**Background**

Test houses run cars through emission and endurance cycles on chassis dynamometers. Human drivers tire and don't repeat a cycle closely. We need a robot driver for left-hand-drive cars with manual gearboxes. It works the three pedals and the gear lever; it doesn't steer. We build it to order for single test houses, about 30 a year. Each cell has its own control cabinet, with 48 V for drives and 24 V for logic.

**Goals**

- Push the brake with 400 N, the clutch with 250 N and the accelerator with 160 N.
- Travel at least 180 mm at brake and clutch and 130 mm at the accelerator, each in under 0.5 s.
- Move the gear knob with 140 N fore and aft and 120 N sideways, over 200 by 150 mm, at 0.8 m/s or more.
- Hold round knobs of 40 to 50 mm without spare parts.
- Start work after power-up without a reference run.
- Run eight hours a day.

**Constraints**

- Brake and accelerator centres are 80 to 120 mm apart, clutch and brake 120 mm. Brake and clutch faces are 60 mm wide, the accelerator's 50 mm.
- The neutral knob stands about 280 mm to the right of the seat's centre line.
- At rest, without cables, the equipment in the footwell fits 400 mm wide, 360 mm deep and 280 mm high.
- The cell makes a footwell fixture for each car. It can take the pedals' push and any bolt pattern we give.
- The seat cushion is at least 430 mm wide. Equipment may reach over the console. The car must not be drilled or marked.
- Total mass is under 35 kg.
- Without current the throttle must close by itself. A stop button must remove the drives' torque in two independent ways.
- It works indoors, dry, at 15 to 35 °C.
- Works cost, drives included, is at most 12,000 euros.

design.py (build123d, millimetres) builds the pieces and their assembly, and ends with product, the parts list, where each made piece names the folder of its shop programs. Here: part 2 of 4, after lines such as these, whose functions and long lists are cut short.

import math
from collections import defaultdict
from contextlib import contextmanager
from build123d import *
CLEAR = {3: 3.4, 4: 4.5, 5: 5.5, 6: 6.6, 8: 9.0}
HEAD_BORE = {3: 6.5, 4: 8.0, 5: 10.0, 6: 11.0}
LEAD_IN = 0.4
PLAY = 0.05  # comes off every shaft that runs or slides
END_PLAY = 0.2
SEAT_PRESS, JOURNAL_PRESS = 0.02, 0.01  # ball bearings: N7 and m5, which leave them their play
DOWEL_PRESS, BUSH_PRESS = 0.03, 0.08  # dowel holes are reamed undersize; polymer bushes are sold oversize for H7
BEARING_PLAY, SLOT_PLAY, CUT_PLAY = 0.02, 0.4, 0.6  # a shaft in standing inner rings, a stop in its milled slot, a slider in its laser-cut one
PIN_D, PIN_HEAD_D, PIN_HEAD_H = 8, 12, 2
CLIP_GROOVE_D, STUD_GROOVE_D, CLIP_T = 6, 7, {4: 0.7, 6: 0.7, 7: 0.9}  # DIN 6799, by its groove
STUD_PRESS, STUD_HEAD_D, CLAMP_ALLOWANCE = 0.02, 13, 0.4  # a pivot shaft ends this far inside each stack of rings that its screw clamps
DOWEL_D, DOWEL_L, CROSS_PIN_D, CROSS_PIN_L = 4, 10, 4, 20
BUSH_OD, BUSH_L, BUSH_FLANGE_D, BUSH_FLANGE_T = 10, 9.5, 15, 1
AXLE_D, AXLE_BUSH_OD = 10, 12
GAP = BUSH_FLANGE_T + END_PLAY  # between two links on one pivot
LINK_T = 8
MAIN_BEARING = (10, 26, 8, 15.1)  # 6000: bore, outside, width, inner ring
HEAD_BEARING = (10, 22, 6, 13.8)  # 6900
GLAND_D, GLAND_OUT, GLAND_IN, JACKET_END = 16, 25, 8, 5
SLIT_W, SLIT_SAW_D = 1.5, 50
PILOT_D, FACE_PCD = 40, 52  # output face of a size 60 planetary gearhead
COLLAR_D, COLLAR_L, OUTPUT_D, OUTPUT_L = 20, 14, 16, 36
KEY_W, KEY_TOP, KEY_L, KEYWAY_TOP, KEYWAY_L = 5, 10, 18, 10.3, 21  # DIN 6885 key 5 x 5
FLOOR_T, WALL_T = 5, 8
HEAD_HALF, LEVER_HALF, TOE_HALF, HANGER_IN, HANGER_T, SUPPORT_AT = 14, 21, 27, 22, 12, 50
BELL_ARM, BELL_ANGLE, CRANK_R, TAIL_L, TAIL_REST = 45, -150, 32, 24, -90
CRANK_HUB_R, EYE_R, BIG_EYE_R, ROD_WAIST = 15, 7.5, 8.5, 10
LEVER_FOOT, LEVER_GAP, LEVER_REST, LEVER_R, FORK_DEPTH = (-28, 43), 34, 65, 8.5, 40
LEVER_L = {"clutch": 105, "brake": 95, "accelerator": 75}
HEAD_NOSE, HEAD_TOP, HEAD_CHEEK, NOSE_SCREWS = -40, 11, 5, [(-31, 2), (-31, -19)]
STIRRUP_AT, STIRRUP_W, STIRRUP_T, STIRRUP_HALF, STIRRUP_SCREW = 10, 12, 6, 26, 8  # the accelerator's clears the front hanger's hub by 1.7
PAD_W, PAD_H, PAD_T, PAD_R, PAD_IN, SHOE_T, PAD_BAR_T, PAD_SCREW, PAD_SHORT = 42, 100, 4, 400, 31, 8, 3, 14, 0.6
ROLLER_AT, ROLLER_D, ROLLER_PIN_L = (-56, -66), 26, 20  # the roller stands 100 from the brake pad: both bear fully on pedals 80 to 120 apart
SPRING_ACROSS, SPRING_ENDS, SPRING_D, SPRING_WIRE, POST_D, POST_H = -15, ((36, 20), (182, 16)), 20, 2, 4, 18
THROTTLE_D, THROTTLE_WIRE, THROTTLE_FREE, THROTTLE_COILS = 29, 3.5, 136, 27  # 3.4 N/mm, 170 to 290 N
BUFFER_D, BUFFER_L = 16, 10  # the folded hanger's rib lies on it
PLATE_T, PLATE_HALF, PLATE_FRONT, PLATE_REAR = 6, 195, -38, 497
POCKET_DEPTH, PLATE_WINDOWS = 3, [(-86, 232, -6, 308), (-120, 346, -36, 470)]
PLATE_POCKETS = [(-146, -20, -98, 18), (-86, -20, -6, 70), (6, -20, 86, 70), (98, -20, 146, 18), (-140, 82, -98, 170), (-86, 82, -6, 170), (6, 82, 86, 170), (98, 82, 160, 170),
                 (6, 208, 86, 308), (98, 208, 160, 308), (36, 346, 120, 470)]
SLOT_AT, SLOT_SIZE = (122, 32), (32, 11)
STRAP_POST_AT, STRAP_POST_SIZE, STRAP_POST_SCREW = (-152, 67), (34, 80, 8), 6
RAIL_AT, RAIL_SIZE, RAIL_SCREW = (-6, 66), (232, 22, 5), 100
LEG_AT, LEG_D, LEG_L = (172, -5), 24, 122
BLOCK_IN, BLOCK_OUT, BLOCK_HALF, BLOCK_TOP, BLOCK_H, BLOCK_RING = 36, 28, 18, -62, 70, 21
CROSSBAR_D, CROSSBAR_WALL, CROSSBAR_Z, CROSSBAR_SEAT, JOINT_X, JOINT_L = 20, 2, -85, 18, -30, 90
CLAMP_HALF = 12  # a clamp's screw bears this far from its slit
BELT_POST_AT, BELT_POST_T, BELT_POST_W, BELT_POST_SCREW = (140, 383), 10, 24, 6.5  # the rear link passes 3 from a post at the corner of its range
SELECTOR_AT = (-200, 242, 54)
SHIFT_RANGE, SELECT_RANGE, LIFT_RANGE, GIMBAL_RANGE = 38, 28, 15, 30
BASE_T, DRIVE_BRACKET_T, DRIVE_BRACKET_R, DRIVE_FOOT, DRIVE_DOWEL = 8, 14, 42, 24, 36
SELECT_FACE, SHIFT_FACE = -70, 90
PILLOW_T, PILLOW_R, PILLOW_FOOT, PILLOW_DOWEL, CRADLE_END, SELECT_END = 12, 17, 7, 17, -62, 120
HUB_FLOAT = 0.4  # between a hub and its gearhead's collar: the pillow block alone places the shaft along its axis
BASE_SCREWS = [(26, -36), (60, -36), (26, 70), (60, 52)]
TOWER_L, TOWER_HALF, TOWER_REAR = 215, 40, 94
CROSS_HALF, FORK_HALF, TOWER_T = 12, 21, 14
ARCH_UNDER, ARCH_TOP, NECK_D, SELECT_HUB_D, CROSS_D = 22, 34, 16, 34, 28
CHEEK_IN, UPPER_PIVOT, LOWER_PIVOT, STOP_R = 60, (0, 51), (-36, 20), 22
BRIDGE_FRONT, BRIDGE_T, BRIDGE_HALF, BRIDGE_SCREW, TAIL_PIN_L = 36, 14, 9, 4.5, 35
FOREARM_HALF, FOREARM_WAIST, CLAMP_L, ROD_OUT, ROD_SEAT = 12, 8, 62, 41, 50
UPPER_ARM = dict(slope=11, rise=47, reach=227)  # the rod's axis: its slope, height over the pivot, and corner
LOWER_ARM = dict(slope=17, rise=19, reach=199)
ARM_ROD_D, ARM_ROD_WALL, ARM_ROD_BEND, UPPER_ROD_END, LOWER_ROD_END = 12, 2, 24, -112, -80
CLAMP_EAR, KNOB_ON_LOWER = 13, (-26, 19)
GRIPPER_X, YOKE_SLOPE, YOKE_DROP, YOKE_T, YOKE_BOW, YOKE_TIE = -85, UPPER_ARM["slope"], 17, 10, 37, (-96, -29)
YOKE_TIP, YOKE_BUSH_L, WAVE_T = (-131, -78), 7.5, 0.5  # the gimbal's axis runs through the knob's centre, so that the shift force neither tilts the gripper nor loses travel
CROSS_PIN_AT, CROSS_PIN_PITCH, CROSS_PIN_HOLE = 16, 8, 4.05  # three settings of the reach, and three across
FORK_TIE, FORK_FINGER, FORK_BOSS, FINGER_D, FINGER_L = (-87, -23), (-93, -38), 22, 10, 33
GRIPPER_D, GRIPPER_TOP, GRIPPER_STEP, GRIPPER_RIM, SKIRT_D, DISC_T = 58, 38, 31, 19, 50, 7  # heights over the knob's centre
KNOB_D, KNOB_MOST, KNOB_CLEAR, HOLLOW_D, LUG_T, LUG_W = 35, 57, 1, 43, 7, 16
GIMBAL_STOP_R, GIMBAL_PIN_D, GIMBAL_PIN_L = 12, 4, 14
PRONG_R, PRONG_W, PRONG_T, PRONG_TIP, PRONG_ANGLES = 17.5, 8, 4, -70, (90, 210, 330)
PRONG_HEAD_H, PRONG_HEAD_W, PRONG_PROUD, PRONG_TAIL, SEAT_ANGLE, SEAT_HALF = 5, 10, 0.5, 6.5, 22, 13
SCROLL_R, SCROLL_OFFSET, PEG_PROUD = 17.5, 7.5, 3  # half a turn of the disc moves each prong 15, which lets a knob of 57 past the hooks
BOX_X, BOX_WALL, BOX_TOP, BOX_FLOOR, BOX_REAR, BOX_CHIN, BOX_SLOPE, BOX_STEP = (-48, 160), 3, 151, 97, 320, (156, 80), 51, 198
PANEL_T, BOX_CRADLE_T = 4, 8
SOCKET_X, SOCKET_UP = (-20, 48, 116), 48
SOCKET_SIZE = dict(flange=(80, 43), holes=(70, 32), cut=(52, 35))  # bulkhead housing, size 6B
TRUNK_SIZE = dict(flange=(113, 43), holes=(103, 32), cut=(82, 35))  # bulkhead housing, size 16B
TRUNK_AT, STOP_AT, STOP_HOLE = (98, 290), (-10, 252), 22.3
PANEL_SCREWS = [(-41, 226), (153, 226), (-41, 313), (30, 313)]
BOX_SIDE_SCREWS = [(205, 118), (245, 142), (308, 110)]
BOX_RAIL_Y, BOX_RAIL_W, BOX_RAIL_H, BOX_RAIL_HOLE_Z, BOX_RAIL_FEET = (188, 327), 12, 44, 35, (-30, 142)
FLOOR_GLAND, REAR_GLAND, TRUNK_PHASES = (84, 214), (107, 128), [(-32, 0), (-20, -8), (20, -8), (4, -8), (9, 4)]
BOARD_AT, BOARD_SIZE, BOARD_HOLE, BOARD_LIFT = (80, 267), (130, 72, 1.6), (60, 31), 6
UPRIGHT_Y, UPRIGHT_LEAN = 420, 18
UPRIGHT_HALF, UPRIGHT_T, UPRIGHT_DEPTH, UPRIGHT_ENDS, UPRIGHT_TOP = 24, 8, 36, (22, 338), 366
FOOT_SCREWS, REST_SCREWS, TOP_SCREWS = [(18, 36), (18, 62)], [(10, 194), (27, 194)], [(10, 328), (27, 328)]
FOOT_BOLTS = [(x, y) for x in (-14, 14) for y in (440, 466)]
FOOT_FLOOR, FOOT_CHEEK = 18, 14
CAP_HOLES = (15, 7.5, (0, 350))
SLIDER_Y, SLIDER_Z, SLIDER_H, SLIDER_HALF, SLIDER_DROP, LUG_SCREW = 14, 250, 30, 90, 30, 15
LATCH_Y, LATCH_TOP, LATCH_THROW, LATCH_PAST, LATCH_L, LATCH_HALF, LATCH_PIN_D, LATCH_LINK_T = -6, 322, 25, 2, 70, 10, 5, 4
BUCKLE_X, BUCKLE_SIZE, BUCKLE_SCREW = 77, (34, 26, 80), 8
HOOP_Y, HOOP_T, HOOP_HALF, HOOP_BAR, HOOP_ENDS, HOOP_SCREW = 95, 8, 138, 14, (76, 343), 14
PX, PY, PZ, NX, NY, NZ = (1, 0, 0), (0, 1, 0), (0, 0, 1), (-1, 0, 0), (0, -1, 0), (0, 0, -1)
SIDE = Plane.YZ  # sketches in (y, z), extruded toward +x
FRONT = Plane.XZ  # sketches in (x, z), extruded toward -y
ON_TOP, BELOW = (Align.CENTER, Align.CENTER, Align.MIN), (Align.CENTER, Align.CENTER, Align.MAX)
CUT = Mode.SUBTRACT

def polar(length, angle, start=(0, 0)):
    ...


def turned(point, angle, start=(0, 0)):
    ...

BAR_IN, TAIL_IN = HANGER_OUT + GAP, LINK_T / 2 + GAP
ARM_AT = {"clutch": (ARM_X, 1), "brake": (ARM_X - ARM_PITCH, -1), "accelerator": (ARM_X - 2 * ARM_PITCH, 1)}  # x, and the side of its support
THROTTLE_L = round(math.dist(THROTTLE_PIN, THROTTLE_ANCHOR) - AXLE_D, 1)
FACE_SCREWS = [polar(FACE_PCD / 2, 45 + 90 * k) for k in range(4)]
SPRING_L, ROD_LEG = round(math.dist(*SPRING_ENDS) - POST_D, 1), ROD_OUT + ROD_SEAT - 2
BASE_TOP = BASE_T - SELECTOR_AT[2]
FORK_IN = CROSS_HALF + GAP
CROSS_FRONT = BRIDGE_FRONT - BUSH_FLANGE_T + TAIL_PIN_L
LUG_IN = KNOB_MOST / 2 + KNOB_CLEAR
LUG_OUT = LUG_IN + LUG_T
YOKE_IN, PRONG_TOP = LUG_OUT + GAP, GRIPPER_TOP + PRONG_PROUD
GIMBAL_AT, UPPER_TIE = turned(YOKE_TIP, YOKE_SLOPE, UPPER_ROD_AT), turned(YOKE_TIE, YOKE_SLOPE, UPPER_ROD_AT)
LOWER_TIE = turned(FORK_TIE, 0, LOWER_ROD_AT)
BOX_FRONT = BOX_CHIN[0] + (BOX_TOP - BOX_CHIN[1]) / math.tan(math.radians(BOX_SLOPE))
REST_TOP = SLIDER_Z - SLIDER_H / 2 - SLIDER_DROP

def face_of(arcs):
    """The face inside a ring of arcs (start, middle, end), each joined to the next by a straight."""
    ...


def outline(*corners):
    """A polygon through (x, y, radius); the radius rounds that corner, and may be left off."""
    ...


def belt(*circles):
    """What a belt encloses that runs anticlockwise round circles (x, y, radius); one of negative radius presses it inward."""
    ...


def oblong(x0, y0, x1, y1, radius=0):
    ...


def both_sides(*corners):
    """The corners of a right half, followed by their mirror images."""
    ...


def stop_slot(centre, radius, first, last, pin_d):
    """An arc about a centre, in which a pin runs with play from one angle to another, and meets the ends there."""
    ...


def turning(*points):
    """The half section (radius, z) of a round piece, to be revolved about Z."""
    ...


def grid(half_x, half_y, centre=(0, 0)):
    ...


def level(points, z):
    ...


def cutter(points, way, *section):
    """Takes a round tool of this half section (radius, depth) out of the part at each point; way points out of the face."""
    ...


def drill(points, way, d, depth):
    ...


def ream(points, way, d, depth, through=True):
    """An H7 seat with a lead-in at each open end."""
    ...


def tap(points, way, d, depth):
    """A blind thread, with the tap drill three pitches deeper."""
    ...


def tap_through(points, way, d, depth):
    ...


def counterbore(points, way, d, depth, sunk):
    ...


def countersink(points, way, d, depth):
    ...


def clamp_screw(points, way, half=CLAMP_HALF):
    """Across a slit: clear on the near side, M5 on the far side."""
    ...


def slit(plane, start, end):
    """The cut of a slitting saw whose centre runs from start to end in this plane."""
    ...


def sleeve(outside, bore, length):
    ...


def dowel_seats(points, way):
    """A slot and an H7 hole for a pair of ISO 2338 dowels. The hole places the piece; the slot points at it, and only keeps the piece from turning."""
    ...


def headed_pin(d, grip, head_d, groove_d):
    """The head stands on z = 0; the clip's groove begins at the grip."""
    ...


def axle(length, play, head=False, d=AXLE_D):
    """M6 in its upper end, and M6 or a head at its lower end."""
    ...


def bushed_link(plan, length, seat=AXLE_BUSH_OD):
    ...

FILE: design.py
def lever(arm, tail=False):
    """A bushed barrel at the foot, a window, and a fork that takes the head; the tail is on the side of the arm's support."""
    inside, length, hand = HEAD_HALF + GAP, LEVER_L[arm], ARM_AT[arm][1]
    with BuildPart() as part:
        extrude(belt((0, 0, LEVER_R), (length, 0, LEVER_R)), LEVER_HALF, both=True)
        if tail:
            eye = polar(TAIL_L, TAIL_REST - LEVER_REST)
            extrude(Plane.XY.offset(hand * TAIL_IN) * belt((*eye, BIG_EYE_R), (*polar(15.5, -101), -7), (2, 0, LEVER_R), (0, 0, LEVER_R)), hand * (LEVER_HALF - TAIL_IN))
            drill([(*eye, hand * LEVER_HALF)], (0, 0, hand), STUD_HEAD_D + 0.5, LEVER_HALF - TAIL_IN - HANGER_T)
            ream([(*eye, hand * (TAIL_IN + HANGER_T))], (0, 0, hand), AXLE_D, HANGER_T)
        extrude(FRONT * oblong(length - FORK_DEPTH, -inside, length + 20, inside, 6), LEVER_R, both=True, mode=CUT)
        extrude(FRONT * oblong(14, -inside, length - FORK_DEPTH - 7, inside, 6), LEVER_R, both=True, mode=CUT)
        ream([(0, 0, LEVER_HALF)], PZ, BUSH_OD, 2 * LEVER_HALF)
        drill([(length, 0, LEVER_HALF)], PZ, PIN_HEAD_D + 0.5, PIN_HEAD_H)
        ream([(length, 0, LEVER_HALF - PIN_HEAD_H)], PZ, PIN_D, 2 * LEVER_HALF - PIN_HEAD_H)
    return part.part


def make_clutch_front_lever():
    return lever("clutch")


def make_clutch_rear_lever():
    return lever("clutch", tail=True)


def make_brake_front_lever():
    return lever("brake")


def make_brake_rear_lever():
    return lever("brake", tail=True)


def make_accelerator_front_lever():
    return lever("accelerator")


def make_accelerator_rear_lever():
    return lever("accelerator", tail=True)


def make_pedal_head():
    """From the front lever's pin; its open nose takes a shoe or a finger on either side."""
    inside, chin = HEAD_HALF - HEAD_CHEEK, NOSE_SCREWS[1][1] - 9
    with BuildPart() as part:
        extrude(outline((HEAD_NOSE, chin, 7), (-22, chin, 7), (-14, -9, 7), (LEVER_GAP + 10, -9, 8), (LEVER_GAP + 10, HEAD_TOP, 4), (HEAD_NOSE, HEAD_TOP, 3)), HEAD_HALF, both=True)
        extrude(FRONT * oblong(HEAD_NOSE - 10, -inside, -12, inside, 5), -chin + 1, both=True, mode=CUT)
        ream(level([(0, 0), (LEVER_GAP, 0)], HEAD_HALF), PZ, BUSH_OD, 2 * HEAD_HALF)
        drill(level(NOSE_SCREWS, HEAD_HALF), PZ, CLEAR[5], 2 * HEAD_HALF)
        tap([(STIRRUP_AT, HEAD_TOP, k * STIRRUP_SCREW) for k in (-1, 1)], PY, 4, 9.5)
    return part.part


def make_nose_spacer():
    return sleeve(9, CLEAR[5], 2 * (HEAD_HALF - HEAD_CHEEK) - PLAY)


def make_nose_bumper():
    return sleeve(18, CLEAR[5], 2 * (HEAD_HALF - HEAD_CHEEK) - PLAY)


def make_head_stirrup():
    """Bridges the lever cheeks, and keeps cables out of them."""
    with BuildPart() as part:
        extrude(FRONT * outline(*both_sides((LEVER_HALF + 1, 0), (LEVER_HALF + 1, -3), (STIRRUP_HALF, -3), (STIRRUP_HALF, STIRRUP_T))), STIRRUP_W / 2, both=True)
        countersink([(k * STIRRUP_SCREW, 0, STIRRUP_T) for k in (-1, 1)], PZ, 4, STIRRUP_T)
    return part.part


def pad_arc(radius, short=0):
    """Three points, from the top down, of an arc about the centre of the pad's curve."""
    centre, half = (HEAD_NOSE - 4 + PAD_R, HEAD_TOP - PAD_H / 2), math.degrees(math.asin((PAD_H / 2 - short) / PAD_R))
    return tuple(polar(radius, 180 + k * half, centre) for k in (-1, 0, 1))


def make_pedal_shoe():
    """A convex plate beside the head, on a boss that bolts to its nose."""
    face = pad_arc(PAD_R)
    back, boss = face[0][0] + SHOE_T, NOSE_SCREWS[0][0] + 7
    corner = lambda *point: (point,) * 3
    with BuildPart() as part:
        extrude(Plane.XY.offset(-PAD_IN) * face_of([face, corner(back, face[2][1]), corner(back, HEAD_TOP)]), -PAD_W)
        extrude(Plane.XY.offset(-HEAD_HALF) * outline((HEAD_NOSE + 2, HEAD_TOP), (boss, HEAD_TOP, 3), (boss, NOSE_SCREWS[1][1] - 7, 3), (HEAD_NOSE + 2, NOSE_SCREWS[1][1] - 7)), HEAD_HALF - PAD_IN - 14)
        tap(level(NOSE_SCREWS, -HEAD_HALF), PZ, 5, 13.5)
        tap([(face[0][0] + SHOE_T / 2, HEAD_TOP, -PAD_IN - PAD_W / 2 + k * PAD_SCREW) for k in (-1, 1)], PY, 3, 8)
    return part.part


def make_pedal_pad():
    with BuildPart() as part:
        extrude(Plane.XY.offset(-PAD_IN) * face_of([pad_arc(PAD_R + PAD_T, PAD_SHORT), pad_arc(PAD_R, PAD_SHORT)[::-1]]), -PAD_W)
    return part.part


def make_pad_bar():
    """Covers the pad's upper edge, so that the pedal can't peel it."""
    with BuildPart() as part:
        extrude(oblong(-PAD_W / 2, -SHOE_T / 2 - PAD_T, PAD_W / 2, SHOE_T / 2, 1), PAD_BAR_T)
        countersink([(k * PAD_SCREW, 0, PAD_BAR_T) for k in (-1, 1)], PZ, 3, PAD_BAR_T)
    return part.part


def make_accelerator_finger():
    """Carries the roller on its outer face, beyond the arm."""
    y, z = ROLLER_AT
    with BuildPart() as part:
        extrude(Plane.XY.offset(-HEAD_HALF) * outline((-25, 9, 4), (-46, 9, 3), (-46, -34, 30), (y - 11, z - 4, 7), (y + 5, z - 10, 7), (-35, -40, 30), (-25, -24, 8)), -LINK_T)
        tap_through(level(NOSE_SCREWS, -HEAD_HALF), PZ, 5, LINK_T)
        tap_through([(*ROLLER_AT, -HEAD_HALF)], PZ, 6, LINK_T)
    return part.part


def make_accelerator_roller():
    r, length = ROLLER_D / 2, ROLLER_PIN_L - 2 * END_PLAY
    with BuildPart() as part:
        revolve(turning((PIN_D / 2, 0), (r - 2, 0), (r, 2), (r, length - 2), (r - 2, length), (PIN_D / 2, length)), Axis.Z)
    return part.part


def make_return_spring():
    return sleeve(SPRING_D, SPRING_D - 2 * SPRING_WIRE, SPRING_L)


def make_throttle_spring():
    """With the return spring, it gives 5 to 8 N m at the accelerator's gearhead all through the stroke."""
    return sleeve(THROTTLE_D, THROTTLE_D - 2 * THROTTLE_WIRE, THROTTLE_L)


def make_buffer_sleeve():
    return sleeve(BUFFER_D, PIN_D + 0.2, BUFFER_L - END_PLAY)


def make_toe_pin():
    return headed_pin(PIN_D, 2 * TOE_HALF + END_PLAY, PIN_HEAD_D, CLIP_GROOVE_D)


def make_hanger_pin():
    return headed_pin(PIN_D, TOE_HALF + BAR_IN + LINK_T + END_PLAY, PIN_HEAD_D, CLIP_GROOVE_D)


def make_head_pin():
    return headed_pin(PIN_D, 2 * LEVER_HALF - PIN_HEAD_H + END_PLAY, PIN_HEAD_D, CLIP_GROOVE_D)


# ================================================================ selector
def base_screws():
    """Where the drive brackets (M6) and the pillow blocks (M5) stand on the base."""
    return {6: [(k * DRIVE_FOOT, SELECT_FACE + DRIVE_BRACKET_T / 2) for k in (-1, 1)] + [(SHIFT_FACE - DRIVE_BRACKET_T / 2, k * DRIVE_FOOT) for k in (-1, 1)],
            5: [(CRADLE_END - PILLOW_T / 2, k * PILLOW_FOOT) for k in (-1, 1)] + [(k * PILLOW_FOOT, SELECT_END + PILLOW_T / 2) for k in (-1, 1)]}


def base_dowels():
    """Two for each drive bracket and pillow block, in the order of their screws."""
    return ([(k * DRIVE_DOWEL, SELECT_FACE + DRIVE_BRACKET_T / 2) for k in (-1, 1)] + [(SHIFT_FACE - DRIVE_BRACKET_T / 2, k * DRIVE_DOWEL) for k in (-1, 1)]
            + [(CRADLE_END - PILLOW_T / 2, k * PILLOW_DOWEL) for k in (-1, 1)] + [(k * PILLOW_DOWEL, SELECT_END + PILLOW_T / 2) for k in (-1, 1)])


def make_selector_base():
    left, front, right, rear, r = CRADLE_END - PILLOW_T - 3, SELECT_FACE - 3, SHIFT_FACE + 3, SELECT_END + PILLOW_T + 3, DRIVE_BRACKET_R + 2
    with BuildPart() as part:
        extrude(outline((-r, front, 4), (r + 8, front, 10), (right, -r, 10), (right, r, 10), (24, rear, 10), (-24, rear, 6), (-24, 44, 20), (left, 24, 8), (left, -24, 8), (-r, -40, 12)), BASE_T)
        for window in (oblong(-44, -20, 62, 30, 12), oblong(-10, 46, 14, 106, 10)):
            extrude(window, BASE_T, mode=CUT)
        for d, points in base_screws().items():
            countersink(level(points, 0), NZ, d, BASE_T)
        ream(level(base_dowels(), BASE_T), PZ, DOWEL_D - DOWEL_PRESS, BASE_T)
        drill(level(BASE_SCREWS, BASE_T), PZ, CLEAR[6], BASE_T)
    return part.part


def make_drive_bracket():
    """A gearhead bears on z = 0."""
    r = DRIVE_BRACKET_R
    with BuildPart() as part:
        extrude(outline((-r, BASE_TOP), (r, BASE_TOP), (r, r, r), (-r, r, r)), DRIVE_BRACKET_T)
        ream([(0, 0, DRIVE_BRACKET_T)], PZ, PILOT_D, DRIVE_BRACKET_T)
        counterbore(level(FACE_SCREWS, DRIVE_BRACKET_T), PZ, 5, DRIVE_BRACKET_T, DRIVE_BRACKET_T - WALL_T)
        tap([(k * DRIVE_FOOT, BASE_TOP, DRIVE_BRACKET_T / 2) for k in (-1, 1)], NY, 6, 14)
        dowel_seats([(k * DRIVE_DOWEL, BASE_TOP, DRIVE_BRACKET_T / 2) for k in (-1, 1)], NY)
    return part.part


def make_pillow_block():
    """Its bearing goes in from z = 0."""
    r, foot = PILLOW_R, PILLOW_DOWEL + 4
    with BuildPart() as part:
        extrude(outline((-foot, BASE_TOP), (foot, BASE_TOP), (foot, BASE_TOP + 18, 8), (r, -r, 8), (r, r, r), (-r, r, r), (-r, -r, 8), (-foot, BASE_TOP + 18, 8)), -PILLOW_T)
        ream([(0, 0, 0)], PZ, MAIN_BEARING[1] - SEAT_PRESS, MAIN_BEARING[2], through=False)
        drill([(0, 0, 0)], PZ, 21, PILLOW_T)
        tap([(k * PILLOW_FOOT, BASE_TOP, -PILLOW_T / 2) for k in (-1, 1)], NY, 5, 9.5)
        dowel_seats([(k * PILLOW_DOWEL, BASE_TOP, -PILLOW_T / 2) for k in (-1, 1)], NY)
    return part.part


def keyed_bore(plane):
    """A blind seat for a gearhead's shaft, with a milled keyway toward the plane's x."""
    ream([plane.origin], plane.z_dir, OUTPUT_D, KEYWAY_L + 2, through=False)
    extrude(plane * belt((0, 0, KEY_W / 2), (KEYWAY_TOP, 0, KEY_W / 2)), -KEYWAY_L, mode=CUT)


def make_select_shaft():
    """Along Z from the gearhead's collar: hub, neck under the cradle, the rear link's cross, journal."""
    start = SELECT_FACE + COLLAR_L + HUB_FLOAT
    cross, end, hub, journal = TOWER_REAR - start, SELECT_END - start, 27, (AXLE_D + JOURNAL_PRESS) / 2
    with BuildPart() as part:
        revolve(turning((0, 0), (SELECT_HUB_D / 2, 0), (SELECT_HUB_D / 2, hub), (NECK_D / 2, hub), (NECK_D / 2, cross - 14), (CROSS_D / 2, cross - 14), (CROSS_D / 2, cross + 14), (7, cross + 14), (7, end),
                        (journal, end), (journal, end + MAIN_BEARING[2] - LEAD_IN), (journal - LEAD_IN, end + MAIN_BEARING[2]), (0, end + MAIN_BEARING[2])), Axis.Z)
        with Locations(*((0, k * (CROSS_HALF + 5), cross) for k in (-1, 1))):
            Box(CROSS_D, 10, 30, mode=CUT)
        ream([(0, CROSS_HALF, cross)], PY, BUSH_OD, 2 * CROSS_HALF)
        keyed_bore(Plane((0, 0, 0), x_dir=PX, z_dir=NZ))
    return part.part


def make_shift_cradle():
    """Rocks on the shift drive; it carries the two front links, and arches over the select shaft."""
    end, half = SHIFT_FACE - COLLAR_L - HUB_FLOAT, 10
    with BuildPart() as part:
        extrude(FRONT * outline((CRADLE_END + 2, -half, 2), (-13, -half, 3), (-11, ARCH_UNDER, 8), (11, ARCH_UNDER, 8), (13, -half, 3), (42, -half, 7), (51, -17, 4), (end, -17), (end, 14), (54, 14, 4), (48, half, 7),
                                (27, half, 7), (16, ARCH_TOP, 9), (-16, ARCH_TOP, 9), (-27, half, 7), (CRADLE_END + 2, half, 2)), CROSS_HALF, both=True)
        with Locations(SIDE.offset(CRADLE_END)):
            Cylinder(7, 2, align=ON_TOP)
        ream([(k * TOWER_HALF, CROSS_HALF, 0) for k in (-1, 1)], PY, BUSH_OD, 2 * CROSS_HALF)
        ream([(CRADLE_END, 0, 0)], NX, AXLE_D - DOWEL_PRESS, 14.5, through=False)
        keyed_bore(Plane((end, 0, 0), x_dir=NZ, z_dir=PX))
    return part.part


def tower_link(stem, windows=()):
    """Stands along Y, forked at both ends; its pins lie along X."""
    foot, top, r = 54, 36, TOWER_T / 2
    with BuildPart() as part:
        extrude(outline(*both_sides((FORK_HALF, -r), (FORK_HALF, foot - 4, 20), (stem, foot + 16, 12), (stem, TOWER_L - top - 16, 12), (FORK_HALF, TOWER_L - top + 4, 20), (FORK_HALF, TOWER_L + r))), r, both=True)
        extrude(SIDE * belt((0, 0, r), (TOWER_L, 0, r)), FORK_HALF, both=True, mode=Mode.INTERSECT)
        for a, b in ((-foot, foot - FORK_IN), (TOWER_L - top + FORK_IN, TOWER_L + top)):
            extrude(belt((0, a, FORK_IN), (0, b, FORK_IN)), r, both=True, mode=CUT)
        for a, b in windows:
            extrude(oblong(4.5 - stem, a, stem - 4.5, b, 7), r, both=True, mode=CUT)
        ream([(FORK_HALF, y, 0) for y in (0, TOWER_L)], PX, PIN_D, 2 * FORK_HALF)
    return part.part


def make_front_link():
    return tower_link(8)


def make_rear_link():
    return tower_link(15, windows=[(62, 114), (120, 172)])


def make_link_pin():
    return headed_pin(PIN_D, 2 * FORK_HALF + END_PLAY, PIN_HEAD_D, CLIP_GROOVE_D)


def make_top_axle():
    """Along Z: a cross for each front link, and a journal for each head cheek."""
    r, end = (AXLE_D + JOURNAL_PRESS) / 2, CHEEK_IN + HEAD_BEARING[2]
    half = [(NECK_D / 2, TOWER_HALF - 11), (CROSS_D / 2, TOWER_HALF - 11), (CROSS_D / 2, TOWER_HALF + 11), (6.5, TOWER_HALF + 11), (6.5, CHEEK_IN), (r, CHEEK_IN), (r, end - LEAD_IN), (r - LEAD_IN, end), (0, end)]
    with BuildPart() as part:
        revolve(turning(*half, *((x, -z) for x, z in reversed(half))), Axis.Z)
        with Locations(*((0, k * (CROSS_HALF + 5), 0) for k in (-1, 1))):
            Box(CROSS_D, 10, 2 * end, mode=CUT)
        ream([(0, CROSS_HALF, k * TOWER_HALF) for k in (-1, 1)], PY, BUSH_OD, 2 * CROSS_HALF)
    return part.part


def make_left_head_cheek():
    """In (y, z) about the top axle; z = 0 is its inner face."""
    bridge = BRIDGE_FRONT + BRIDGE_T / 2
    with BuildPart() as part:
        extrude(belt((0, 0, 15.5), (23, -16, -9), (bridge, -2, 9), (bridge, 2, 9), (20, 19, -10), (*UPPER_PIVOT, 12), (-18, 30, -8), (*LOWER_PIVOT, 10), (-26, -2, -9)), LINK_T)
        ream([(0, 0, 0)], NZ, HEAD_BEARING[1] - SEAT_PRESS, HEAD_BEARING[2], through=False)
        drill([(0, 0, 0)], NZ, 17, LINK_T)
        ream(level([UPPER_PIVOT, LOWER_PIVOT], 0), NZ, AXLE_D, LINK_T)
        ream([(*polar(STOP_R, -90, UPPER_PIVOT), 0)], NZ, AXLE_D, 5.5, through=False)
        drill([(bridge, k * BRIDGE_SCREW, 0) for k in (-1, 1)], NZ, CLEAR[4], LINK_T)
    return part.part


def make_right_head_cheek():
    with BuildPart() as part:
        add(make_left_head_cheek())
        mirror(about=Plane.XY, mode=Mode.REPLACE)
    return part.part


def make_head_bridge():
    """Ties the cheeks, and reaches back to the rear link's cross."""
    rear, tail = BRIDGE_FRONT + BRIDGE_T, CROSS_FRONT - GAP
    with BuildPart() as part:
        extrude(outline(*both_sides((CHEEK_IN, BRIDGE_FRONT), (CHEEK_IN, rear), (BRIDGE_HALF, rear, 12), (BRIDGE_HALF, tail))), BRIDGE_HALF, both=True)
        for k in (-1, 1):
            extrude(belt((k * 20, rear - BRIDGE_T / 2, 3.5), (k * 40, rear - BRIDGE_T / 2, 3.5)), BRIDGE_HALF, both=True, mode=CUT)
            tap([(k * CHEEK_IN, rear - BRIDGE_T / 2, j * BRIDGE_SCREW) for j in (-1, 1)], (k, 0, 0), 4, 9.5)
        ream([(0, tail, 0)], PY, AXLE_BUSH_OD, tail - BRIDGE_FRONT)
    return part.part


def make_rear_cross():
    front = CROSS_FRONT - TOWER_REAR
    with BuildPart() as part:
        extrude(SIDE * outline((front, -8, 2), (8, -8, 8), (8, 8, 8), (front, 8, 2)), CROSS_HALF, both=True)
        ream([(CROSS_HALF, 0, 0)], PX, BUSH_OD, 2 * CROSS_HALF)
        tap([(0, front, 0)], NY, 8, 10)
    return part.part


def make_forearm_axle():
    return axle(2 * (CHEEK_IN + LINK_T), PLAY)


def make_forearm_spacer():
    return sleeve(14, AXLE_D + 0.1, CHEEK_IN - FOREARM_HALF - GAP)


def make_stop_rod():
    r, length = (AXLE_D - PLAY) / 2, 2 * (CHEEK_IN + 5 - END_PLAY)
    with BuildPart() as part:
        revolve(turning((0, 0), (r - LEAD_IN, 0), (r, LEAD_IN), (r, length - LEAD_IN), (r - LEAD_IN, length), (0, length)), Axis.Z)
    return part.part


def forearm_clamp(arm):
    """The mouth of a forearm's clamp, the middle of its screw, and the path of the slitting saw."""
    mouth, saw = ROD_OUT - arm["reach"], arm["rise"] - SLIT_SAW_D / 2 - 3
    return mouth, (mouth + 24, arm["rise"] - CLAMP_EAR + 1), ((mouth - SLIT_SAW_D, saw), (mouth + 26, saw))


def forearm(arm, root):
    """In (y, z) about its pivot, with the rod's axis level; root gives the corners from the beam's underside round to its top."""
    (mouth, screw, saw), z = forearm_clamp(arm), arm["rise"]
    neck = mouth + CLAMP_L
    with BuildPart() as part:
        extrude(outline((neck + 10, z + 8, 12), (neck, z + 11, 12), (mouth, z + 11, 4), (mouth, z - 10, 3), (mouth + 12, z - 19, 6), (neck - 24, z - 19, 6), (neck + 2, z - 8, 12), *root), FOREARM_HALF, both=True)
        for k in (-1, 1):
            extrude(Plane.XY.offset(k * FOREARM_WAIST) * oblong(neck, -40, -36, z + 30), k * FOREARM_HALF, mode=CUT)
        ream([(0, 0, FOREARM_HALF)], PZ, AXLE_BUSH_OD, 2 * FOREARM_HALF)
        ream([(mouth, z, 0)], NX, ARM_ROD_D, ROD_SEAT, through=False)
        clamp_screw([(*screw, FOREARM_HALF)], PZ)
        slit(Plane.XY, *saw)
    return part.part


def make_upper_forearm():
    z, down = UPPER_ARM["rise"], -90 - UPPER_ARM["slope"]
    with BuildPart() as part:
        add(forearm(UPPER_ARM, [(-58, z - 8, 8), (-44, 8, 12), (-15, -6, 8), (-15, -31, 8), (13, -31, 9), (13, 13, 6), (-9, 13, 8), (-32, 19, 8), (-46, z + 8, 3)]))
        extrude(stop_slot((0, 0), STOP_R, down, down + LIFT_RANGE, AXLE_D - PLAY), FOREARM_HALF, both=True, mode=CUT)
        tap_through([(0, 13, 0)], PY, 5, 13)
        seat = CROSS_PIN_L - END_PLAY  # the cross pin keeps the rod from turning
        cutter([(forearm_clamp(UPPER_ARM)[0] + CROSS_PIN_AT, z, -FOREARM_HALF)], NZ, (CROSS_PIN_HOLE / 2, 0), (CROSS_PIN_HOLE / 2, seat), (1.5, seat), (1.5, 2 * FOREARM_HALF))
    return part.part


def make_lower_forearm():
    z = LOWER_ARM["rise"]
    with BuildPart() as part:
        add(forearm(LOWER_ARM, [(-34, z - 8, 12), (-4, -15, 11), (15, 2, 11), (-18, z + 8, 16)]))
        tap_through([(*KNOB_ON_LOWER, FOREARM_HALF)], PZ, 5, 2 * FOREARM_HALF)
    return part.part


def bent_rod(end):
    """Leaves its forearm along -Y, and turns outward at the origin."""
    with BuildPart() as part:
        with BuildLine() as path:
            FilletPolyline((0, ROD_LEG), (0, 0), (end, 0), radius=ARM_ROD_BEND)
        with BuildSketch(Plane(path.line @ 0, z_dir=path.line % 0)):
            Circle(ARM_ROD_D / 2)
            Circle(ARM_ROD_D / 2 - ARM_ROD_WALL, mode=CUT)
        sweep(path=path.line)
    return part.part


def rod_holes():
    """Where the cross pins of forearm and yoke can pass: along the first leg, and along the second."""
    return [ROD_OUT + CROSS_PIN_AT + k * CROSS_PIN_PITCH for k in range(3)], [GRIPPER_X + k * CROSS_PIN_PITCH for k in (1, 0, -1)]


def make_upper_rod():
    r, (first, second) = ARM_ROD_D / 2, rod_holes()
    with BuildPart() as part:
        add(bent_rod(UPPER_ROD_END))
        drill([(r, y, 0) for y in first], PX, CROSS_PIN_HOLE, ARM_ROD_D)
        drill([(x, 0, r) for x in second], PZ, CROSS_PIN_HOLE, ARM_ROD_D)
    return part.part


def make_lower_rod():
    return bent_rod(LOWER_ROD_END)


ROD_CLAMP_SAW = ((-SLIT_SAW_D, SLIT_SAW_D / 2 + 3), (SLIT_SAW_D, SLIT_SAW_D / 2 + 3))
YOKE_PIN_SEAT = CLAMP_HALF - CROSS_PIN_L - 2.5  # the cross pin's head lies under the lever's sweep
ROD_CLAMP = [(-11, 12, 10), (CLAMP_EAR + 6, 12, 2), (CLAMP_EAR + 6, -12, 2)]  # a clamp's top and ear, in (y, z) about the rod


def make_yoke():
    """About its rod: a slit clamp with a cross pin, and a bow whose tips spread and drop to the gripper's pivots."""
    (y, z), (tie, _), out, under, up = YOKE_TIP, YOKE_TIE, YOKE_IN + LINK_T, -YOKE_DROP - YOKE_T, 90 - YOKE_SLOPE
    with BuildPart() as part:
        extrude(SIDE * outline(*ROD_CLAMP, (8, -12, 6), (-4, under, 6), (tie + 14, under, 8), (tie + 6, under - 12, 6), (tie - 7, under - 15, 12), (y + 15, z + 12, 20), (y + 8, z - 11, 9), (y - 12, z - 8, 9),
                               (y - 10, z + 18, 12), (tie - 14, -YOKE_DROP, 16), (-11, -YOKE_DROP, 6)), out, both=True)
        extrude(outline(*both_sides((out, y - 20), (out, tie + 14, 30), (YOKE_BOW, -54, 30), (YOKE_BOW, -12, 22), (11, -12), (11, 30))), 100, both=True, mode=Mode.INTERSECT)
        extrude(outline(*both_sides((YOKE_IN, y - 60), (YOKE_IN, tie + 12, 30), (YOKE_BOW - LINK_T, -56, 30), (YOKE_BOW - LINK_T, -22, 24))), 100, both=True, mode=CUT)
        ream([(11, 0, 0)], PX, ARM_ROD_D, 22)
        for k in (-1, 1):
            ream([(k * out, y, z)], (k, 0, 0), BUSH_OD, LINK_T, through=False)
        tap_through([(out, *YOKE_TIE)], PX, 6, LINK_T)
        extrude(SIDE.offset(YOKE_IN) * stop_slot(YOKE_TIP, GIMBAL_STOP_R, up - GIMBAL_RANGE, up + GIMBAL_RANGE, GIMBAL_PIN_D), LINK_T, mode=CUT)
        cutter([(0, 0, CLAMP_HALF)], PZ, (HEAD_BORE[3] / 2, 0), (HEAD_BORE[3] / 2, 2.7), (CROSS_PIN_HOLE / 2, 2.7), (CROSS_PIN_HOLE / 2, CLAMP_HALF - YOKE_PIN_SEAT))
        tap([(0, 0, YOKE_PIN_SEAT)], PZ, 3, 5)
        clamp_screw([(0, CLAMP_EAR, CLAMP_HALF)], PZ)
        slit(Plane.XY, *ROD_CLAMP_SAW)
    return part.part


def make_lower_fork():
    """About its rod, with its outer face at x = 0: a slit clamp and a windowed plate that carries the finger."""
    y, z = FORK_FINGER
    with BuildPart() as part:
        extrude(SIDE * outline(*ROD_CLAMP, (-24, -12, 8), (-52, -32, 10), (y + 8, z, 8), (y - 6, z, 2), (y - 6, -16, 8), (-77, -12, 7), (-69, 12, 8)), -LINK_T)
        extrude(SIDE * outline(*ROD_CLAMP, (-11, -12, 2)), -FORK_BOSS)
        for window in (outline((-64, 7, 4), (-22, 7, 4), (-30, -8, 4), (-68, -6, 4)), outline((-70, -11, 4), (-38, -13, 4), (-54, -27, 4), (-75, -30, 4))):
            extrude(SIDE * window, -LINK_T, mode=CUT)
        ream([(0, 0, 0)], PX, ARM_ROD_D, FORK_BOSS)
        tap_through([(0, *FORK_TIE)], PX, 6, LINK_T)
        tap([(-LINK_T / 2, y, z)], NZ, 4, 8.5)
        clamp_screw([(-FORK_BOSS / 2, CLAMP_EAR, CLAMP_HALF)], PZ)
        slit(Plane.XY, *ROD_CLAMP_SAW)
    return part.part


def make_fork_finger():
    return sleeve(FINGER_D, 4.2, FINGER_L)


def make_tie_link():
    length = math.dist(UPPER_TIE, LOWER_TIE)
    return bushed_link(belt((0, 0, EYE_R), (length, 0, EYE_R)), length, BUSH_OD)

def make_gripper_body():
    """About the knob's centre: a hollow cap with a lug down each side, and a stepped radial groove for each prong."""
    groove, slot, ledge = PRONG_HEAD_W / 2 + END_PLAY, PRONG_T / 2 + END_PLAY, PRONG_TOP - PRONG_HEAD_H
    with BuildPart() as part:
        for d, bottom in ((GRIPPER_D, GRIPPER_STEP), (SKIRT_D, GRIPPER_RIM)):
            with BuildSketch(Plane.XY.offset(bottom)) as plan:
                Circle(d / 2)
                Rectangle(2 * LUG_OUT, LUG_W)
                fillet(plan.vertices().filter_by(lambda corner: abs(corner.X) < LUG_IN and abs(corner.Y) > 1), 5)
            extrude(amount=GRIPPER_TOP - bottom)
        with Locations(*((k * (LUG_IN + LUG_T / 2), 0, GRIPPER_RIM) for k in (-1, 1))):
            Box(LUG_T, LUG_W, GRIPPER_RIM + 7, align=BELOW)
        drill([(0, 0, GRIPPER_RIM)], NZ, HOLLOW_D, LUG_IN - GRIPPER_RIM)
        for angle in PRONG_ANGLES:  # the ledges beside the blade's slot carry the head out to the rim
            top = Plane((0, 0, GRIPPER_TOP), x_dir=(*polar(1, angle), 0))
            extrude(top * oblong(PRONG_TAIL - 1.5, -groove, GRIPPER_D, groove, 2), ledge - GRIPPER_TOP, mode=CUT)
            extrude(top * belt((PRONG_R - 2, 0, slot), (GRIPPER_D, 0, slot)), GRIPPER_RIM - GRIPPER_TOP, mode=CUT)
        tap_through([(0, 0, GRIPPER_TOP)], PZ, 5, GRIPPER_TOP - LUG_IN)
        for k in (-1, 1):
            tap_through([(k * LUG_OUT, 0, 0)], (k, 0, 0), 6, LUG_T)
        drill([(LUG_OUT, 0, GIMBAL_STOP_R)], PX, GIMBAL_PIN_D - DOWEL_PRESS, LUG_T)
    return part.part


def make_gripper_disc():
    """Turned by hand, its three eccentric grooves close the prongs on the knob; the lever then clamps it on their heads."""
    with BuildPart() as part:
        Cylinder(GRIPPER_D / 2, DISC_T, align=ON_TOP)
        for angle in PRONG_ANGLES:
            extrude(stop_slot(polar(-SCROLL_OFFSET, angle), SCROLL_R, angle - 1, angle + 180, DOWEL_D), PEG_PROUD + 0.4, mode=CUT)
        Hole(2.6)
    return part.part


def make_prong():
    """In (radius, z), from the knob's centre: a wide head with a peg's hole, a V that seats the knob and hooks under it, and a tapering blade."""
    outer, neck = PRONG_R + PRONG_W, PRONG_TOP - PRONG_HEAD_H
    apex = KNOB_D / 2 / math.cos(math.radians(SEAT_ANGLE))
    hook = apex - (SEAT_HALF + 1) * math.tan(math.radians(SEAT_ANGLE))
    seat = [(PRONG_R, 26, 8), (hook, SEAT_HALF + 1, 2), (apex, 0, 6), (hook, -SEAT_HALF - 1, 2), (PRONG_R + 1, -26, 12)]
    with BuildPart() as part:
        extrude(outline((PRONG_TAIL, PRONG_TOP), (PRONG_TAIL, neck), (PRONG_R, neck), *seat, (PRONG_R - 1, PRONG_TIP, 1.5), (PRONG_R + 3, PRONG_TIP, 1.5), (outer, -32, 60), (outer, PRONG_TOP)), PRONG_T / 2, both=True)
        extrude(oblong(PRONG_TAIL, neck, outer, PRONG_TOP), PRONG_HEAD_W / 2, both=True)
        drill([(SCROLL_R - SCROLL_OFFSET, PRONG_TOP, 0)], PY, DOWEL_D - DOWEL_PRESS, PRONG_HEAD_H)
    return part.part


# ================================================================ seat plate, legs and belt posts
def plate_screws():
    """M5 from below, into box rails, belt posts and the upright's foot."""
    return ([(x, y) for x in BOX_RAIL_FEET for y in BOX_RAIL_Y] + FOOT_BOLTS
            + [(k * BELT_POST_AT[0], BELT_POST_AT[1] + j * BELT_POST_SCREW) for k in (-1, 1) for j in (-1, 1)])


def strap_post_screws():
    return [(STRAP_POST_AT[0], STRAP_POST_AT[1] + k * STRAP_POST_SCREW) for k in (-1, 1)]


def make_seat_plate():
    with BuildPart() as part:
        extrude(outline(*both_sides((PLATE_HALF, PLATE_FRONT, 22), (PLATE_HALF, 60, 40), (PLATE_HALF - 16, 444, 8), (102, PLATE_REAR, 12))), -PLATE_T)
        with BuildSketch():
            with Locations(*((k * SLOT_AT[0], SLOT_AT[1]) for k in (-1, 1))):
                SlotOverall(*SLOT_SIZE)
        extrude(amount=-PLATE_T, mode=CUT)
        for corners in PLATE_POCKETS + PLATE_WINDOWS:  # the plate stays whole under the selector and along its rim
            extrude(Plane.XY.offset(-PLATE_T) * oblong(*corners, 10), POCKET_DEPTH if corners in PLATE_POCKETS else PLATE_T, mode=CUT)
        drill([(k * LEG_AT[0], LEG_AT[1], 0) for k in (-1, 1)], PZ, CLEAR[8], PLATE_T)
        countersink(level(plate_screws(), -PLATE_T), NZ, 5, PLATE_T)
        countersink(level(strap_post_screws(), -PLATE_T), NZ, 4, PLATE_T)
        tap_through([(SELECTOR_AT[0] + x, SELECTOR_AT[1] + y, 0) for x, y in BASE_SCREWS], PZ, 6, PLATE_T)
        tap_through([(RAIL_AT[0] + k * RAIL_SCREW, RAIL_AT[1], 0) for k in (-1, 1)], PZ, 4, PLATE_T)
    return part.part


def make_cross_rail():
    length, w, h = RAIL_SIZE
    with BuildPart() as part:
        extrude(oblong(-length / 2, -w / 2, length / 2, w / 2, 2), h)
        extrude(Plane.XY.offset(h) * belt((14 - RAIL_SCREW, 0, 3.5), (RAIL_SCREW - 14, 0, 3.5)), -1.5, mode=CUT)
        countersink([(k * RAIL_SCREW, 0, h) for k in (-1, 1)], PZ, 4, h)
    return part.part


def make_leg():
    r = (LEG_D - PLAY) / 2
    with BuildPart() as part:
        revolve(turning((0, 0), (r, 0), (r, 1 - LEG_L), (r - 1, -LEG_L), (0, -LEG_L)), Axis.Z)
        tap([(0, 0, 0)], PZ, 8, 16)
        drill([(0, 0, -LEG_L)], NZ, 18, LEG_L - 32)
    return part.part


BLOCK_SAW, BLOCK_EAR = ((SLIT_SAW_D / 2 + 10.5, SLIT_SAW_D), (SLIT_SAW_D / 2 + 10.5, -BLOCK_RING)), LEG_D / 2 + 9


def make_leg_block():
    """About the leg, from its top: two rings, the upper one a slit clamp, on a back that takes the crossbar."""
    with BuildPart() as part:
        extrude(outline((-BLOCK_IN, -BLOCK_HALF, 4), (15, -BLOCK_HALF, 5), (15, -CLAMP_HALF), (BLOCK_OUT, -CLAMP_HALF, 2), (BLOCK_OUT, CLAMP_HALF, 2), (15, CLAMP_HALF), (15, BLOCK_HALF, 5), (-BLOCK_IN, BLOCK_HALF, 4)), -BLOCK_H)
        extrude(FRONT * oblong(-LEG_D / 2 - 2, BLOCK_RING - BLOCK_H - 6, BLOCK_OUT + 20, -BLOCK_RING, 6), BLOCK_HALF, both=True, mode=CUT)
        extrude(FRONT * outline((-BLOCK_IN - 10, -40), (-22, -44, 7), (-22, -BLOCK_H - 10), (-BLOCK_IN - 10, -BLOCK_H - 10)), BLOCK_HALF, both=True, mode=CUT)
        ream([(0, 0, 0)], PZ, LEG_D, BLOCK_H)
        ream([(-BLOCK_IN, 0, CROSSBAR_Z - BLOCK_TOP)], NX, CROSSBAR_D, CROSSBAR_SEAT, through=False)
        tap_through([(CROSSBAR_SEAT / 2 - BLOCK_IN, 0, 0)], PZ, 5, BLOCK_TOP - CROSSBAR_Z)
        clamp_screw([(BLOCK_EAR, CLAMP_HALF, -BLOCK_RING / 2)], PY)
        slit(FRONT, *BLOCK_SAW)
    return part.part


def crossbar(side):
    return sleeve(CROSSBAR_D, CROSSBAR_D - 2 * CROSSBAR_WALL, LEG_AT[0] - BLOCK_IN + CROSSBAR_SEAT - side * JOINT_X - 10)


def make_long_crossbar():
    return crossbar(1)


def make_short_crossbar():
    return crossbar(-1)


JOINT_SAW = ((-JOINT_L, -SLIT_SAW_D / 2 - 7), (JOINT_L, -SLIT_SAW_D / 2 - 7))
JOINT_SCREWS = [(k * JOINT_L / 4, -CROSSBAR_D / 2 - 6) for k in (-1, 1)]


def make_crossbar_clamp():
    """Couples the two tubes that brace the legs; opened, it lets the legs come apart for packing."""
    r = CROSSBAR_D / 2 + 5
    with BuildPart() as part:
        extrude(oblong(-JOINT_L / 2, -23, JOINT_L / 2, r, 4), CLAMP_HALF, both=True)
        extrude(outline((-JOINT_L / 2, -9), (JOINT_L / 2, -9), (JOINT_L / 2, r, 4), (-JOINT_L / 2, r, 4)), r, both=True)
        ream([(JOINT_L / 2, 0, 0)], PX, CROSSBAR_D, JOINT_L)
        clamp_screw(level(JOINT_SCREWS, CLAMP_HALF), PZ)
        slit(Plane.XY, *JOINT_SAW)
    return part.part


def make_belt_post():
    """The car's lap belt lies in its hook and holds the plate down."""
    half = BELT_POST_W / 2
    with BuildPart() as part:
        extrude(outline((-half, 0), (half, 0), (half, 98, 14), (56, 122, 8), (60, 146, 4), (48, 148, 4), (45, 132, 6), (4, 114, 10), (-half, 122, 4)), BELT_POST_T / 2, both=True)
        tap([(k * BELT_POST_SCREW, 0, 0) for k in (-1, 1)], NY, 5, 11.5)
    return part.part


def make_strap_post():
    """Shields the select motor; a strap through its eye ties the plate's front to the seat."""
    w, h, t = STRAP_POST_SIZE
    with BuildPart() as part:
        extrude(outline(*both_sides((11, 0), (11, h / 2 - 4, 6), (w / 2, h / 2 + 4, 6), (w / 2, h, 6))), t / 2, both=True)
        extrude(oblong(-10, h - 17, 10, h - 8, 3), t / 2, both=True, mode=CUT)
        tap([(k * STRAP_POST_SCREW, 0, 0) for k in (-1, 1)], NY, 4, 9.5)
    return part.part


# ================================================================ connector box
def socket_plane(x):
    """On the sloping front, with its y up the slope."""
    return Plane((x, *polar(SOCKET_UP, BOX_SLOPE, BOX_CHIN)), x_dir=PX, z_dir=(0, *polar(1, BOX_SLOPE + 90)))


def socket_screws(x):
    return [socket_plane(x).from_local_coords((*point, 0)) for point in grid(SOCKET_SIZE["holes"][1] / 2, SOCKET_SIZE["holes"][0] / 2)]


def make_connector_box():
    """A printed tub with bosses for heat-set inserts; its chin hangs in front of the shift motor."""
    (left, right), (chin_y, chin_z), wall, normal = BOX_X, BOX_CHIN, BOX_WALL, socket_plane(0).z_dir
    slant, floor, (across, along) = wall / math.sin(math.radians(BOX_SLOPE)), BOX_FLOOR + wall, SOCKET_SIZE["cut"][::-1]
    with BuildPart() as part:
        extrude(SIDE.offset(left) * outline(BOX_CHIN, (BOX_STEP, chin_z, 4), (BOX_STEP, BOX_FLOOR, 2), (BOX_REAR, BOX_FLOOR, 4), (BOX_REAR, BOX_TOP), (BOX_FRONT, BOX_TOP)), right - left)
        extrude(SIDE.offset(left + wall) * outline(polar(slant, BOX_SLOPE, (chin_y + slant, chin_z)), (BOX_STEP - wall, chin_z + wall), (BOX_STEP - wall, floor), (BOX_REAR - wall, floor),
                                                   (BOX_REAR - wall, BOX_TOP), (BOX_FRONT + slant, BOX_TOP)), right - left - 2 * wall, mode=CUT)
        for x, y in PANEL_SCREWS:
            with Locations((x, y, floor)):
                Cylinder(5, BOX_TOP - floor, align=ON_TOP)
        with Locations(*level(grid(*BOARD_HOLE, BOARD_AT), floor)):
            Cylinder(4.5, BOARD_LIFT, align=ON_TOP)
        sides = [((x, y, z), way) for y, z in BOX_SIDE_SCREWS for x, way in ((left, NX), (right, PX))]
        fronts = [(point, normal) for x in SOCKET_X for point in socket_screws(x)]
        with Locations(*(Plane(point, z_dir=way) for point, way in sides + fronts)):
            Cylinder(5, 9, align=BELOW)
        for point, way in sides + fronts + [(point, PZ) for point in level(PANEL_SCREWS, BOX_TOP)]:
            drill([point], way, 5, 7.5)  # for M4 heat-set inserts
        drill(level(grid(*BOARD_HOLE, BOARD_AT), floor + BOARD_LIFT), PZ, 4, 6)  # for M3 heat-set inserts
        for x in SOCKET_X:
            extrude(socket_plane(x) * oblong(-across / 2, -along / 2, across / 2, along / 2, 2), -wall - 1, mode=CUT)
        drill([(*FLOOR_GLAND, BOX_FLOOR)], NZ, GLAND_D + 0.4, wall)
        drill([(REAR_GLAND[0], BOX_REAR, REAR_GLAND[1])], PY, GLAND_D + 0.4, wall)
    return part.part


def trunk_screws():
    return grid(TRUNK_SIZE["holes"][0] / 2, TRUNK_SIZE["holes"][1] / 2, TRUNK_AT)


def make_top_panel():
    (x, y), (length, width) = TRUNK_AT, TRUNK_SIZE["cut"]
    with BuildPart() as part:
        extrude(oblong(BOX_X[0], BOX_FRONT, BOX_X[1], BOX_REAR, 2), PANEL_T)
        extrude(oblong(x - length / 2, y - width / 2, x + length / 2, y + width / 2, 2), PANEL_T, mode=CUT)
        drill([(*STOP_AT, PANEL_T)], PZ, STOP_HOLE, PANEL_T)  # IEC 60947-5-1, 22 mm with its key recess
        extrude(oblong(STOP_AT[0] - 1.6, STOP_AT[1], STOP_AT[0] + 1.6, STOP_AT[1] + 24.1 - STOP_HOLE / 2), PANEL_T, mode=CUT)
        drill(level(PANEL_SCREWS, PANEL_T), PZ, CLEAR[4], PANEL_T)
        tap_through(level(trunk_screws(), PANEL_T), PZ, 4, PANEL_T)
    return part.part


def box_cradle(front_foot, outer):
    """In (y, z): the box's side, on two feet with an arch between them. Its screws go in from the outer face."""
    (chin_y, chin_z), top, rear, sole = BOX_CHIN, BOX_TOP + PANEL_T, BOX_RAIL_Y[1], BOX_RAIL_HOLE_Z - 9
    face, way = (BOX_CRADLE_T, PZ) if outer > 0 else (0, NZ)
    with BuildPart() as part:
        extrude(outline((chin_y - 4, chin_z - 3, 2), (BOX_RAIL_Y[0] - 9, chin_z - 8, 6), (BOX_RAIL_Y[0] - 9, sole, 3), *front_foot, (292, BOX_FLOOR - 1, 16), (rear - 8, 64, 10), (rear - 8, sole, 3), (rear + 8, sole, 3),
                        (rear + 8, 72, 10), (BOX_REAR + 2, 100, 10), (BOX_REAR + 2, top, 4), (BOX_FRONT, top, 3)), BOX_CRADLE_T)
        countersink(level(BOX_SIDE_SCREWS, face), way, 4, BOX_CRADLE_T)
        countersink([(y, BOX_RAIL_HOLE_Z, face) for y in BOX_RAIL_Y], way, 5, BOX_CRADLE_T)
    return part.part


def make_outer_box_cradle():
    sole = BOX_RAIL_HOLE_Z - 9
    return box_cradle([(198, sole, 3), (202, 48, 6), (226, 44, 6), (228, sole, 3), (240, sole, 3), (240, 56, 4), (206, 64, 6), (206, 82, 7), (226, BOX_FLOOR - 1, 16)], 1)


def make_inner_box_cradle():
    with BuildPart() as part:
        add(box_cradle([(BOX_STEP, BOX_RAIL_HOLE_Z - 9, 3), (BOX_STEP, BOX_FLOOR - 1, 8)], -1))  # clears the shift motor
        extrude(outline((215, 106, 5), (298, 106, 5), (298, 145, 5), (256, 145, 5), (256, 132, 5), (215, 132, 5)), BOX_CRADLE_T, mode=CUT)
    return part.part


def make_box_rail():
    """Lifts the box over the shift motor; cables pass under its middle."""
    left, right = BOX_X
    with BuildPart() as part:
        extrude(FRONT * outline((left, 0), (left + 28, 0), (left + 28, 34, 10), (right - 28, 34, 10), (right - 28, 0), (right, 0), (right, BOX_RAIL_H), (left, BOX_RAIL_H)), BOX_RAIL_W / 2, both=True)
        tap([(x, 0, 0) for x in BOX_RAIL_FEET], NZ, 5, 11.5)
        for x, way in ((left, NX), (right, PX)):
            tap([(x, 0, BOX_RAIL_HOLE_Z)], way, 5, 9.5)
    return part.part


def make_distribution_board():
    w, d, t = BOARD_SIZE
    with BuildPart() as part:
        extrude(oblong(-w / 2, -d / 2, w / 2, d / 2), t)
        drill(level(grid(*BOARD_HOLE), t), PZ, 3.2, t)
    return part.part


# ================================================================ upright, belt latch and hoop; flat pieces lie in (y, z)
def leaning(point):
    """A point of the upright, on the seat plate."""
    return turned(point, -UPRIGHT_LEAN, (UPRIGHT_Y, 0))


def make_upright_foot():
    (front, _), (rear, _), top = leaning((0, 0)), leaning((UPRIGHT_DEPTH + 14, 18)), FOOT_SCREWS[1][1] + 10
    with BuildPart() as part:
        extrude(outline((front + 10, 0), (rear + 3, 0), (*leaning((UPRIGHT_DEPTH - 2, top)), 4), (*leaning((2, top)), 4), (*leaning((2, 26)), 4)), UPRIGHT_HALF, both=True)
        extrude(FRONT.offset(-FOOT_FLOOR) * oblong(front, FOOT_CHEEK - UPRIGHT_HALF, rear + 20, UPRIGHT_HALF - FOOT_CHEEK), -top, mode=CUT)
        for k in (-1, 1):
            tap([(*leaning(point), k * UPRIGHT_HALF) for point in FOOT_SCREWS], (0, 0, k), 5, 9.5)
        tap([(y, 0, x) for x, y in FOOT_BOLTS], NY, 5, 11.5)
    return part.part


def make_upright_rail():
    bottom, top = UPRIGHT_ENDS
    with BuildPart() as part:
        extrude(oblong(0, bottom, UPRIGHT_DEPTH, top, 5), UPRIGHT_T)
        extrude(oblong(SLIDER_Y - CUT_PLAY / 2, REST_TOP - 4, SLIDER_Y + LINK_T + CUT_PLAY / 2, SLIDER_Z + SLIDER_H / 2 + 4, 3), UPRIGHT_T, mode=CUT)
        for a, b in ((84, 172), (286, 310)):
            extrude(belt((UPRIGHT_DEPTH / 2 + 4, a, 7), (UPRIGHT_DEPTH / 2 + 4, b, 7)), UPRIGHT_T, mode=CUT)
        drill(level(FOOT_SCREWS + REST_SCREWS + TOP_SCREWS, UPRIGHT_T), PZ, CLEAR[5], UPRIGHT_T)
    return part.part


def standoff(profile, screws):
    """A block between the rails, whose arm reaches back to the hoop."""
    z = screws[0][1]
    with BuildPart() as part:
        extrude(profile, UPRIGHT_HALF, both=True)
        extrude(FRONT.offset(-z) * oblong(UPRIGHT_DEPTH + 4, 7 - UPRIGHT_HALF, HOOP_Y - 18, UPRIGHT_HALF - 7, 7), 12, both=True, mode=CUT)
        for k in (-1, 1):
            tap(level(screws, k * UPRIGHT_HALF), (0, 0, k), 5, 9.5)
        tap([(HOOP_Y, z, k * HOOP_SCREW) for k in (-1, 1)], PX, 5, 9.5)
    return part.part


def make_latch_rest():
    """The shut lever bears on its front, and the lowered slider on its top."""
    z = REST_SCREWS[0][1]
    return standoff(outline((2, z - 8, 2), (HOOP_Y, z - 8), (HOOP_Y, z + 8), (UPRIGHT_DEPTH + 4, z + 8, 8), (UPRIGHT_DEPTH - 4, REST_TOP, 4), (2, REST_TOP, 2)), REST_SCREWS)


def make_upright_cap():
    z = TOP_SCREWS[0][1]
    with BuildPart() as part:
        add(standoff(outline((0, LATCH_TOP - 8), (HOOP_Y - 50, z - 8, 8), (HOOP_Y, z - 8), (HOOP_Y, z + 8), (UPRIGHT_DEPTH, z + 8, 6), (UPRIGHT_DEPTH, UPRIGHT_TOP, 4), (0, UPRIGHT_TOP, 4)), TOP_SCREWS))
        extrude(outline((0, LATCH_TOP - 8), (0, LATCH_TOP + 20), (LATCH_Y - 7, LATCH_TOP + 5, 6), (LATCH_Y - 7, LATCH_TOP - 8, 6)), LATCH_HALF, both=True)
        drill([(LATCH_Y, LATCH_TOP, LATCH_HALF)], PZ, LATCH_PIN_D, 2 * LATCH_HALF)
        drill([(UPRIGHT_DEPTH / 2, UPRIGHT_TOP - 15, UPRIGHT_HALF)], PZ, 6, 2 * UPRIGHT_HALF)
        tap([(0, z, x) for x, z in grid(*CAP_HOLES)], NX, 4, 8)
    return part.part


def buckle_screws():
    return [(k * BUCKLE_X, j * BUCKLE_SCREW) for k in (-1, 1) for j in (-1, 1)]


def make_belt_slider():
    """Runs in the rails' slots, and carries a buckle at each end."""
    with BuildPart() as part:
        extrude(oblong(-SLIDER_HALF, -SLIDER_H / 2, SLIDER_HALF, SLIDER_H / 2, 4), LINK_T)
        drill(level(buckle_screws(), LINK_T), PZ, CLEAR[4], LINK_T)
        tap_through([(k * LUG_SCREW, 0, LINK_T) for k in (-1, 1)], PZ, 4, LINK_T)
    return part.part


def make_slider_lug():
    """Keeps the slider between the rails, and carries the latch lever; about the slider's middle."""
    half = UPRIGHT_HALF - END_PLAY
    with BuildPart() as part:
        extrude(oblong(SLIDER_Y - 6, -8, SLIDER_Y, 8), half, both=True)
        extrude(outline((SLIDER_Y - 6, -8), (SLIDER_Y - 6, 8), (LATCH_Y - 6, 5, 5), (LATCH_Y - 6, -5, 5)), 4, both=True)
        drill([(LATCH_Y, 0, 4)], PZ, LATCH_PIN_D + 0.1, 8)
        drill([(SLIDER_Y - 6, 0, k * LUG_SCREW) for k in (-1, 1)], NX, CLEAR[4], 6)
    return part.part
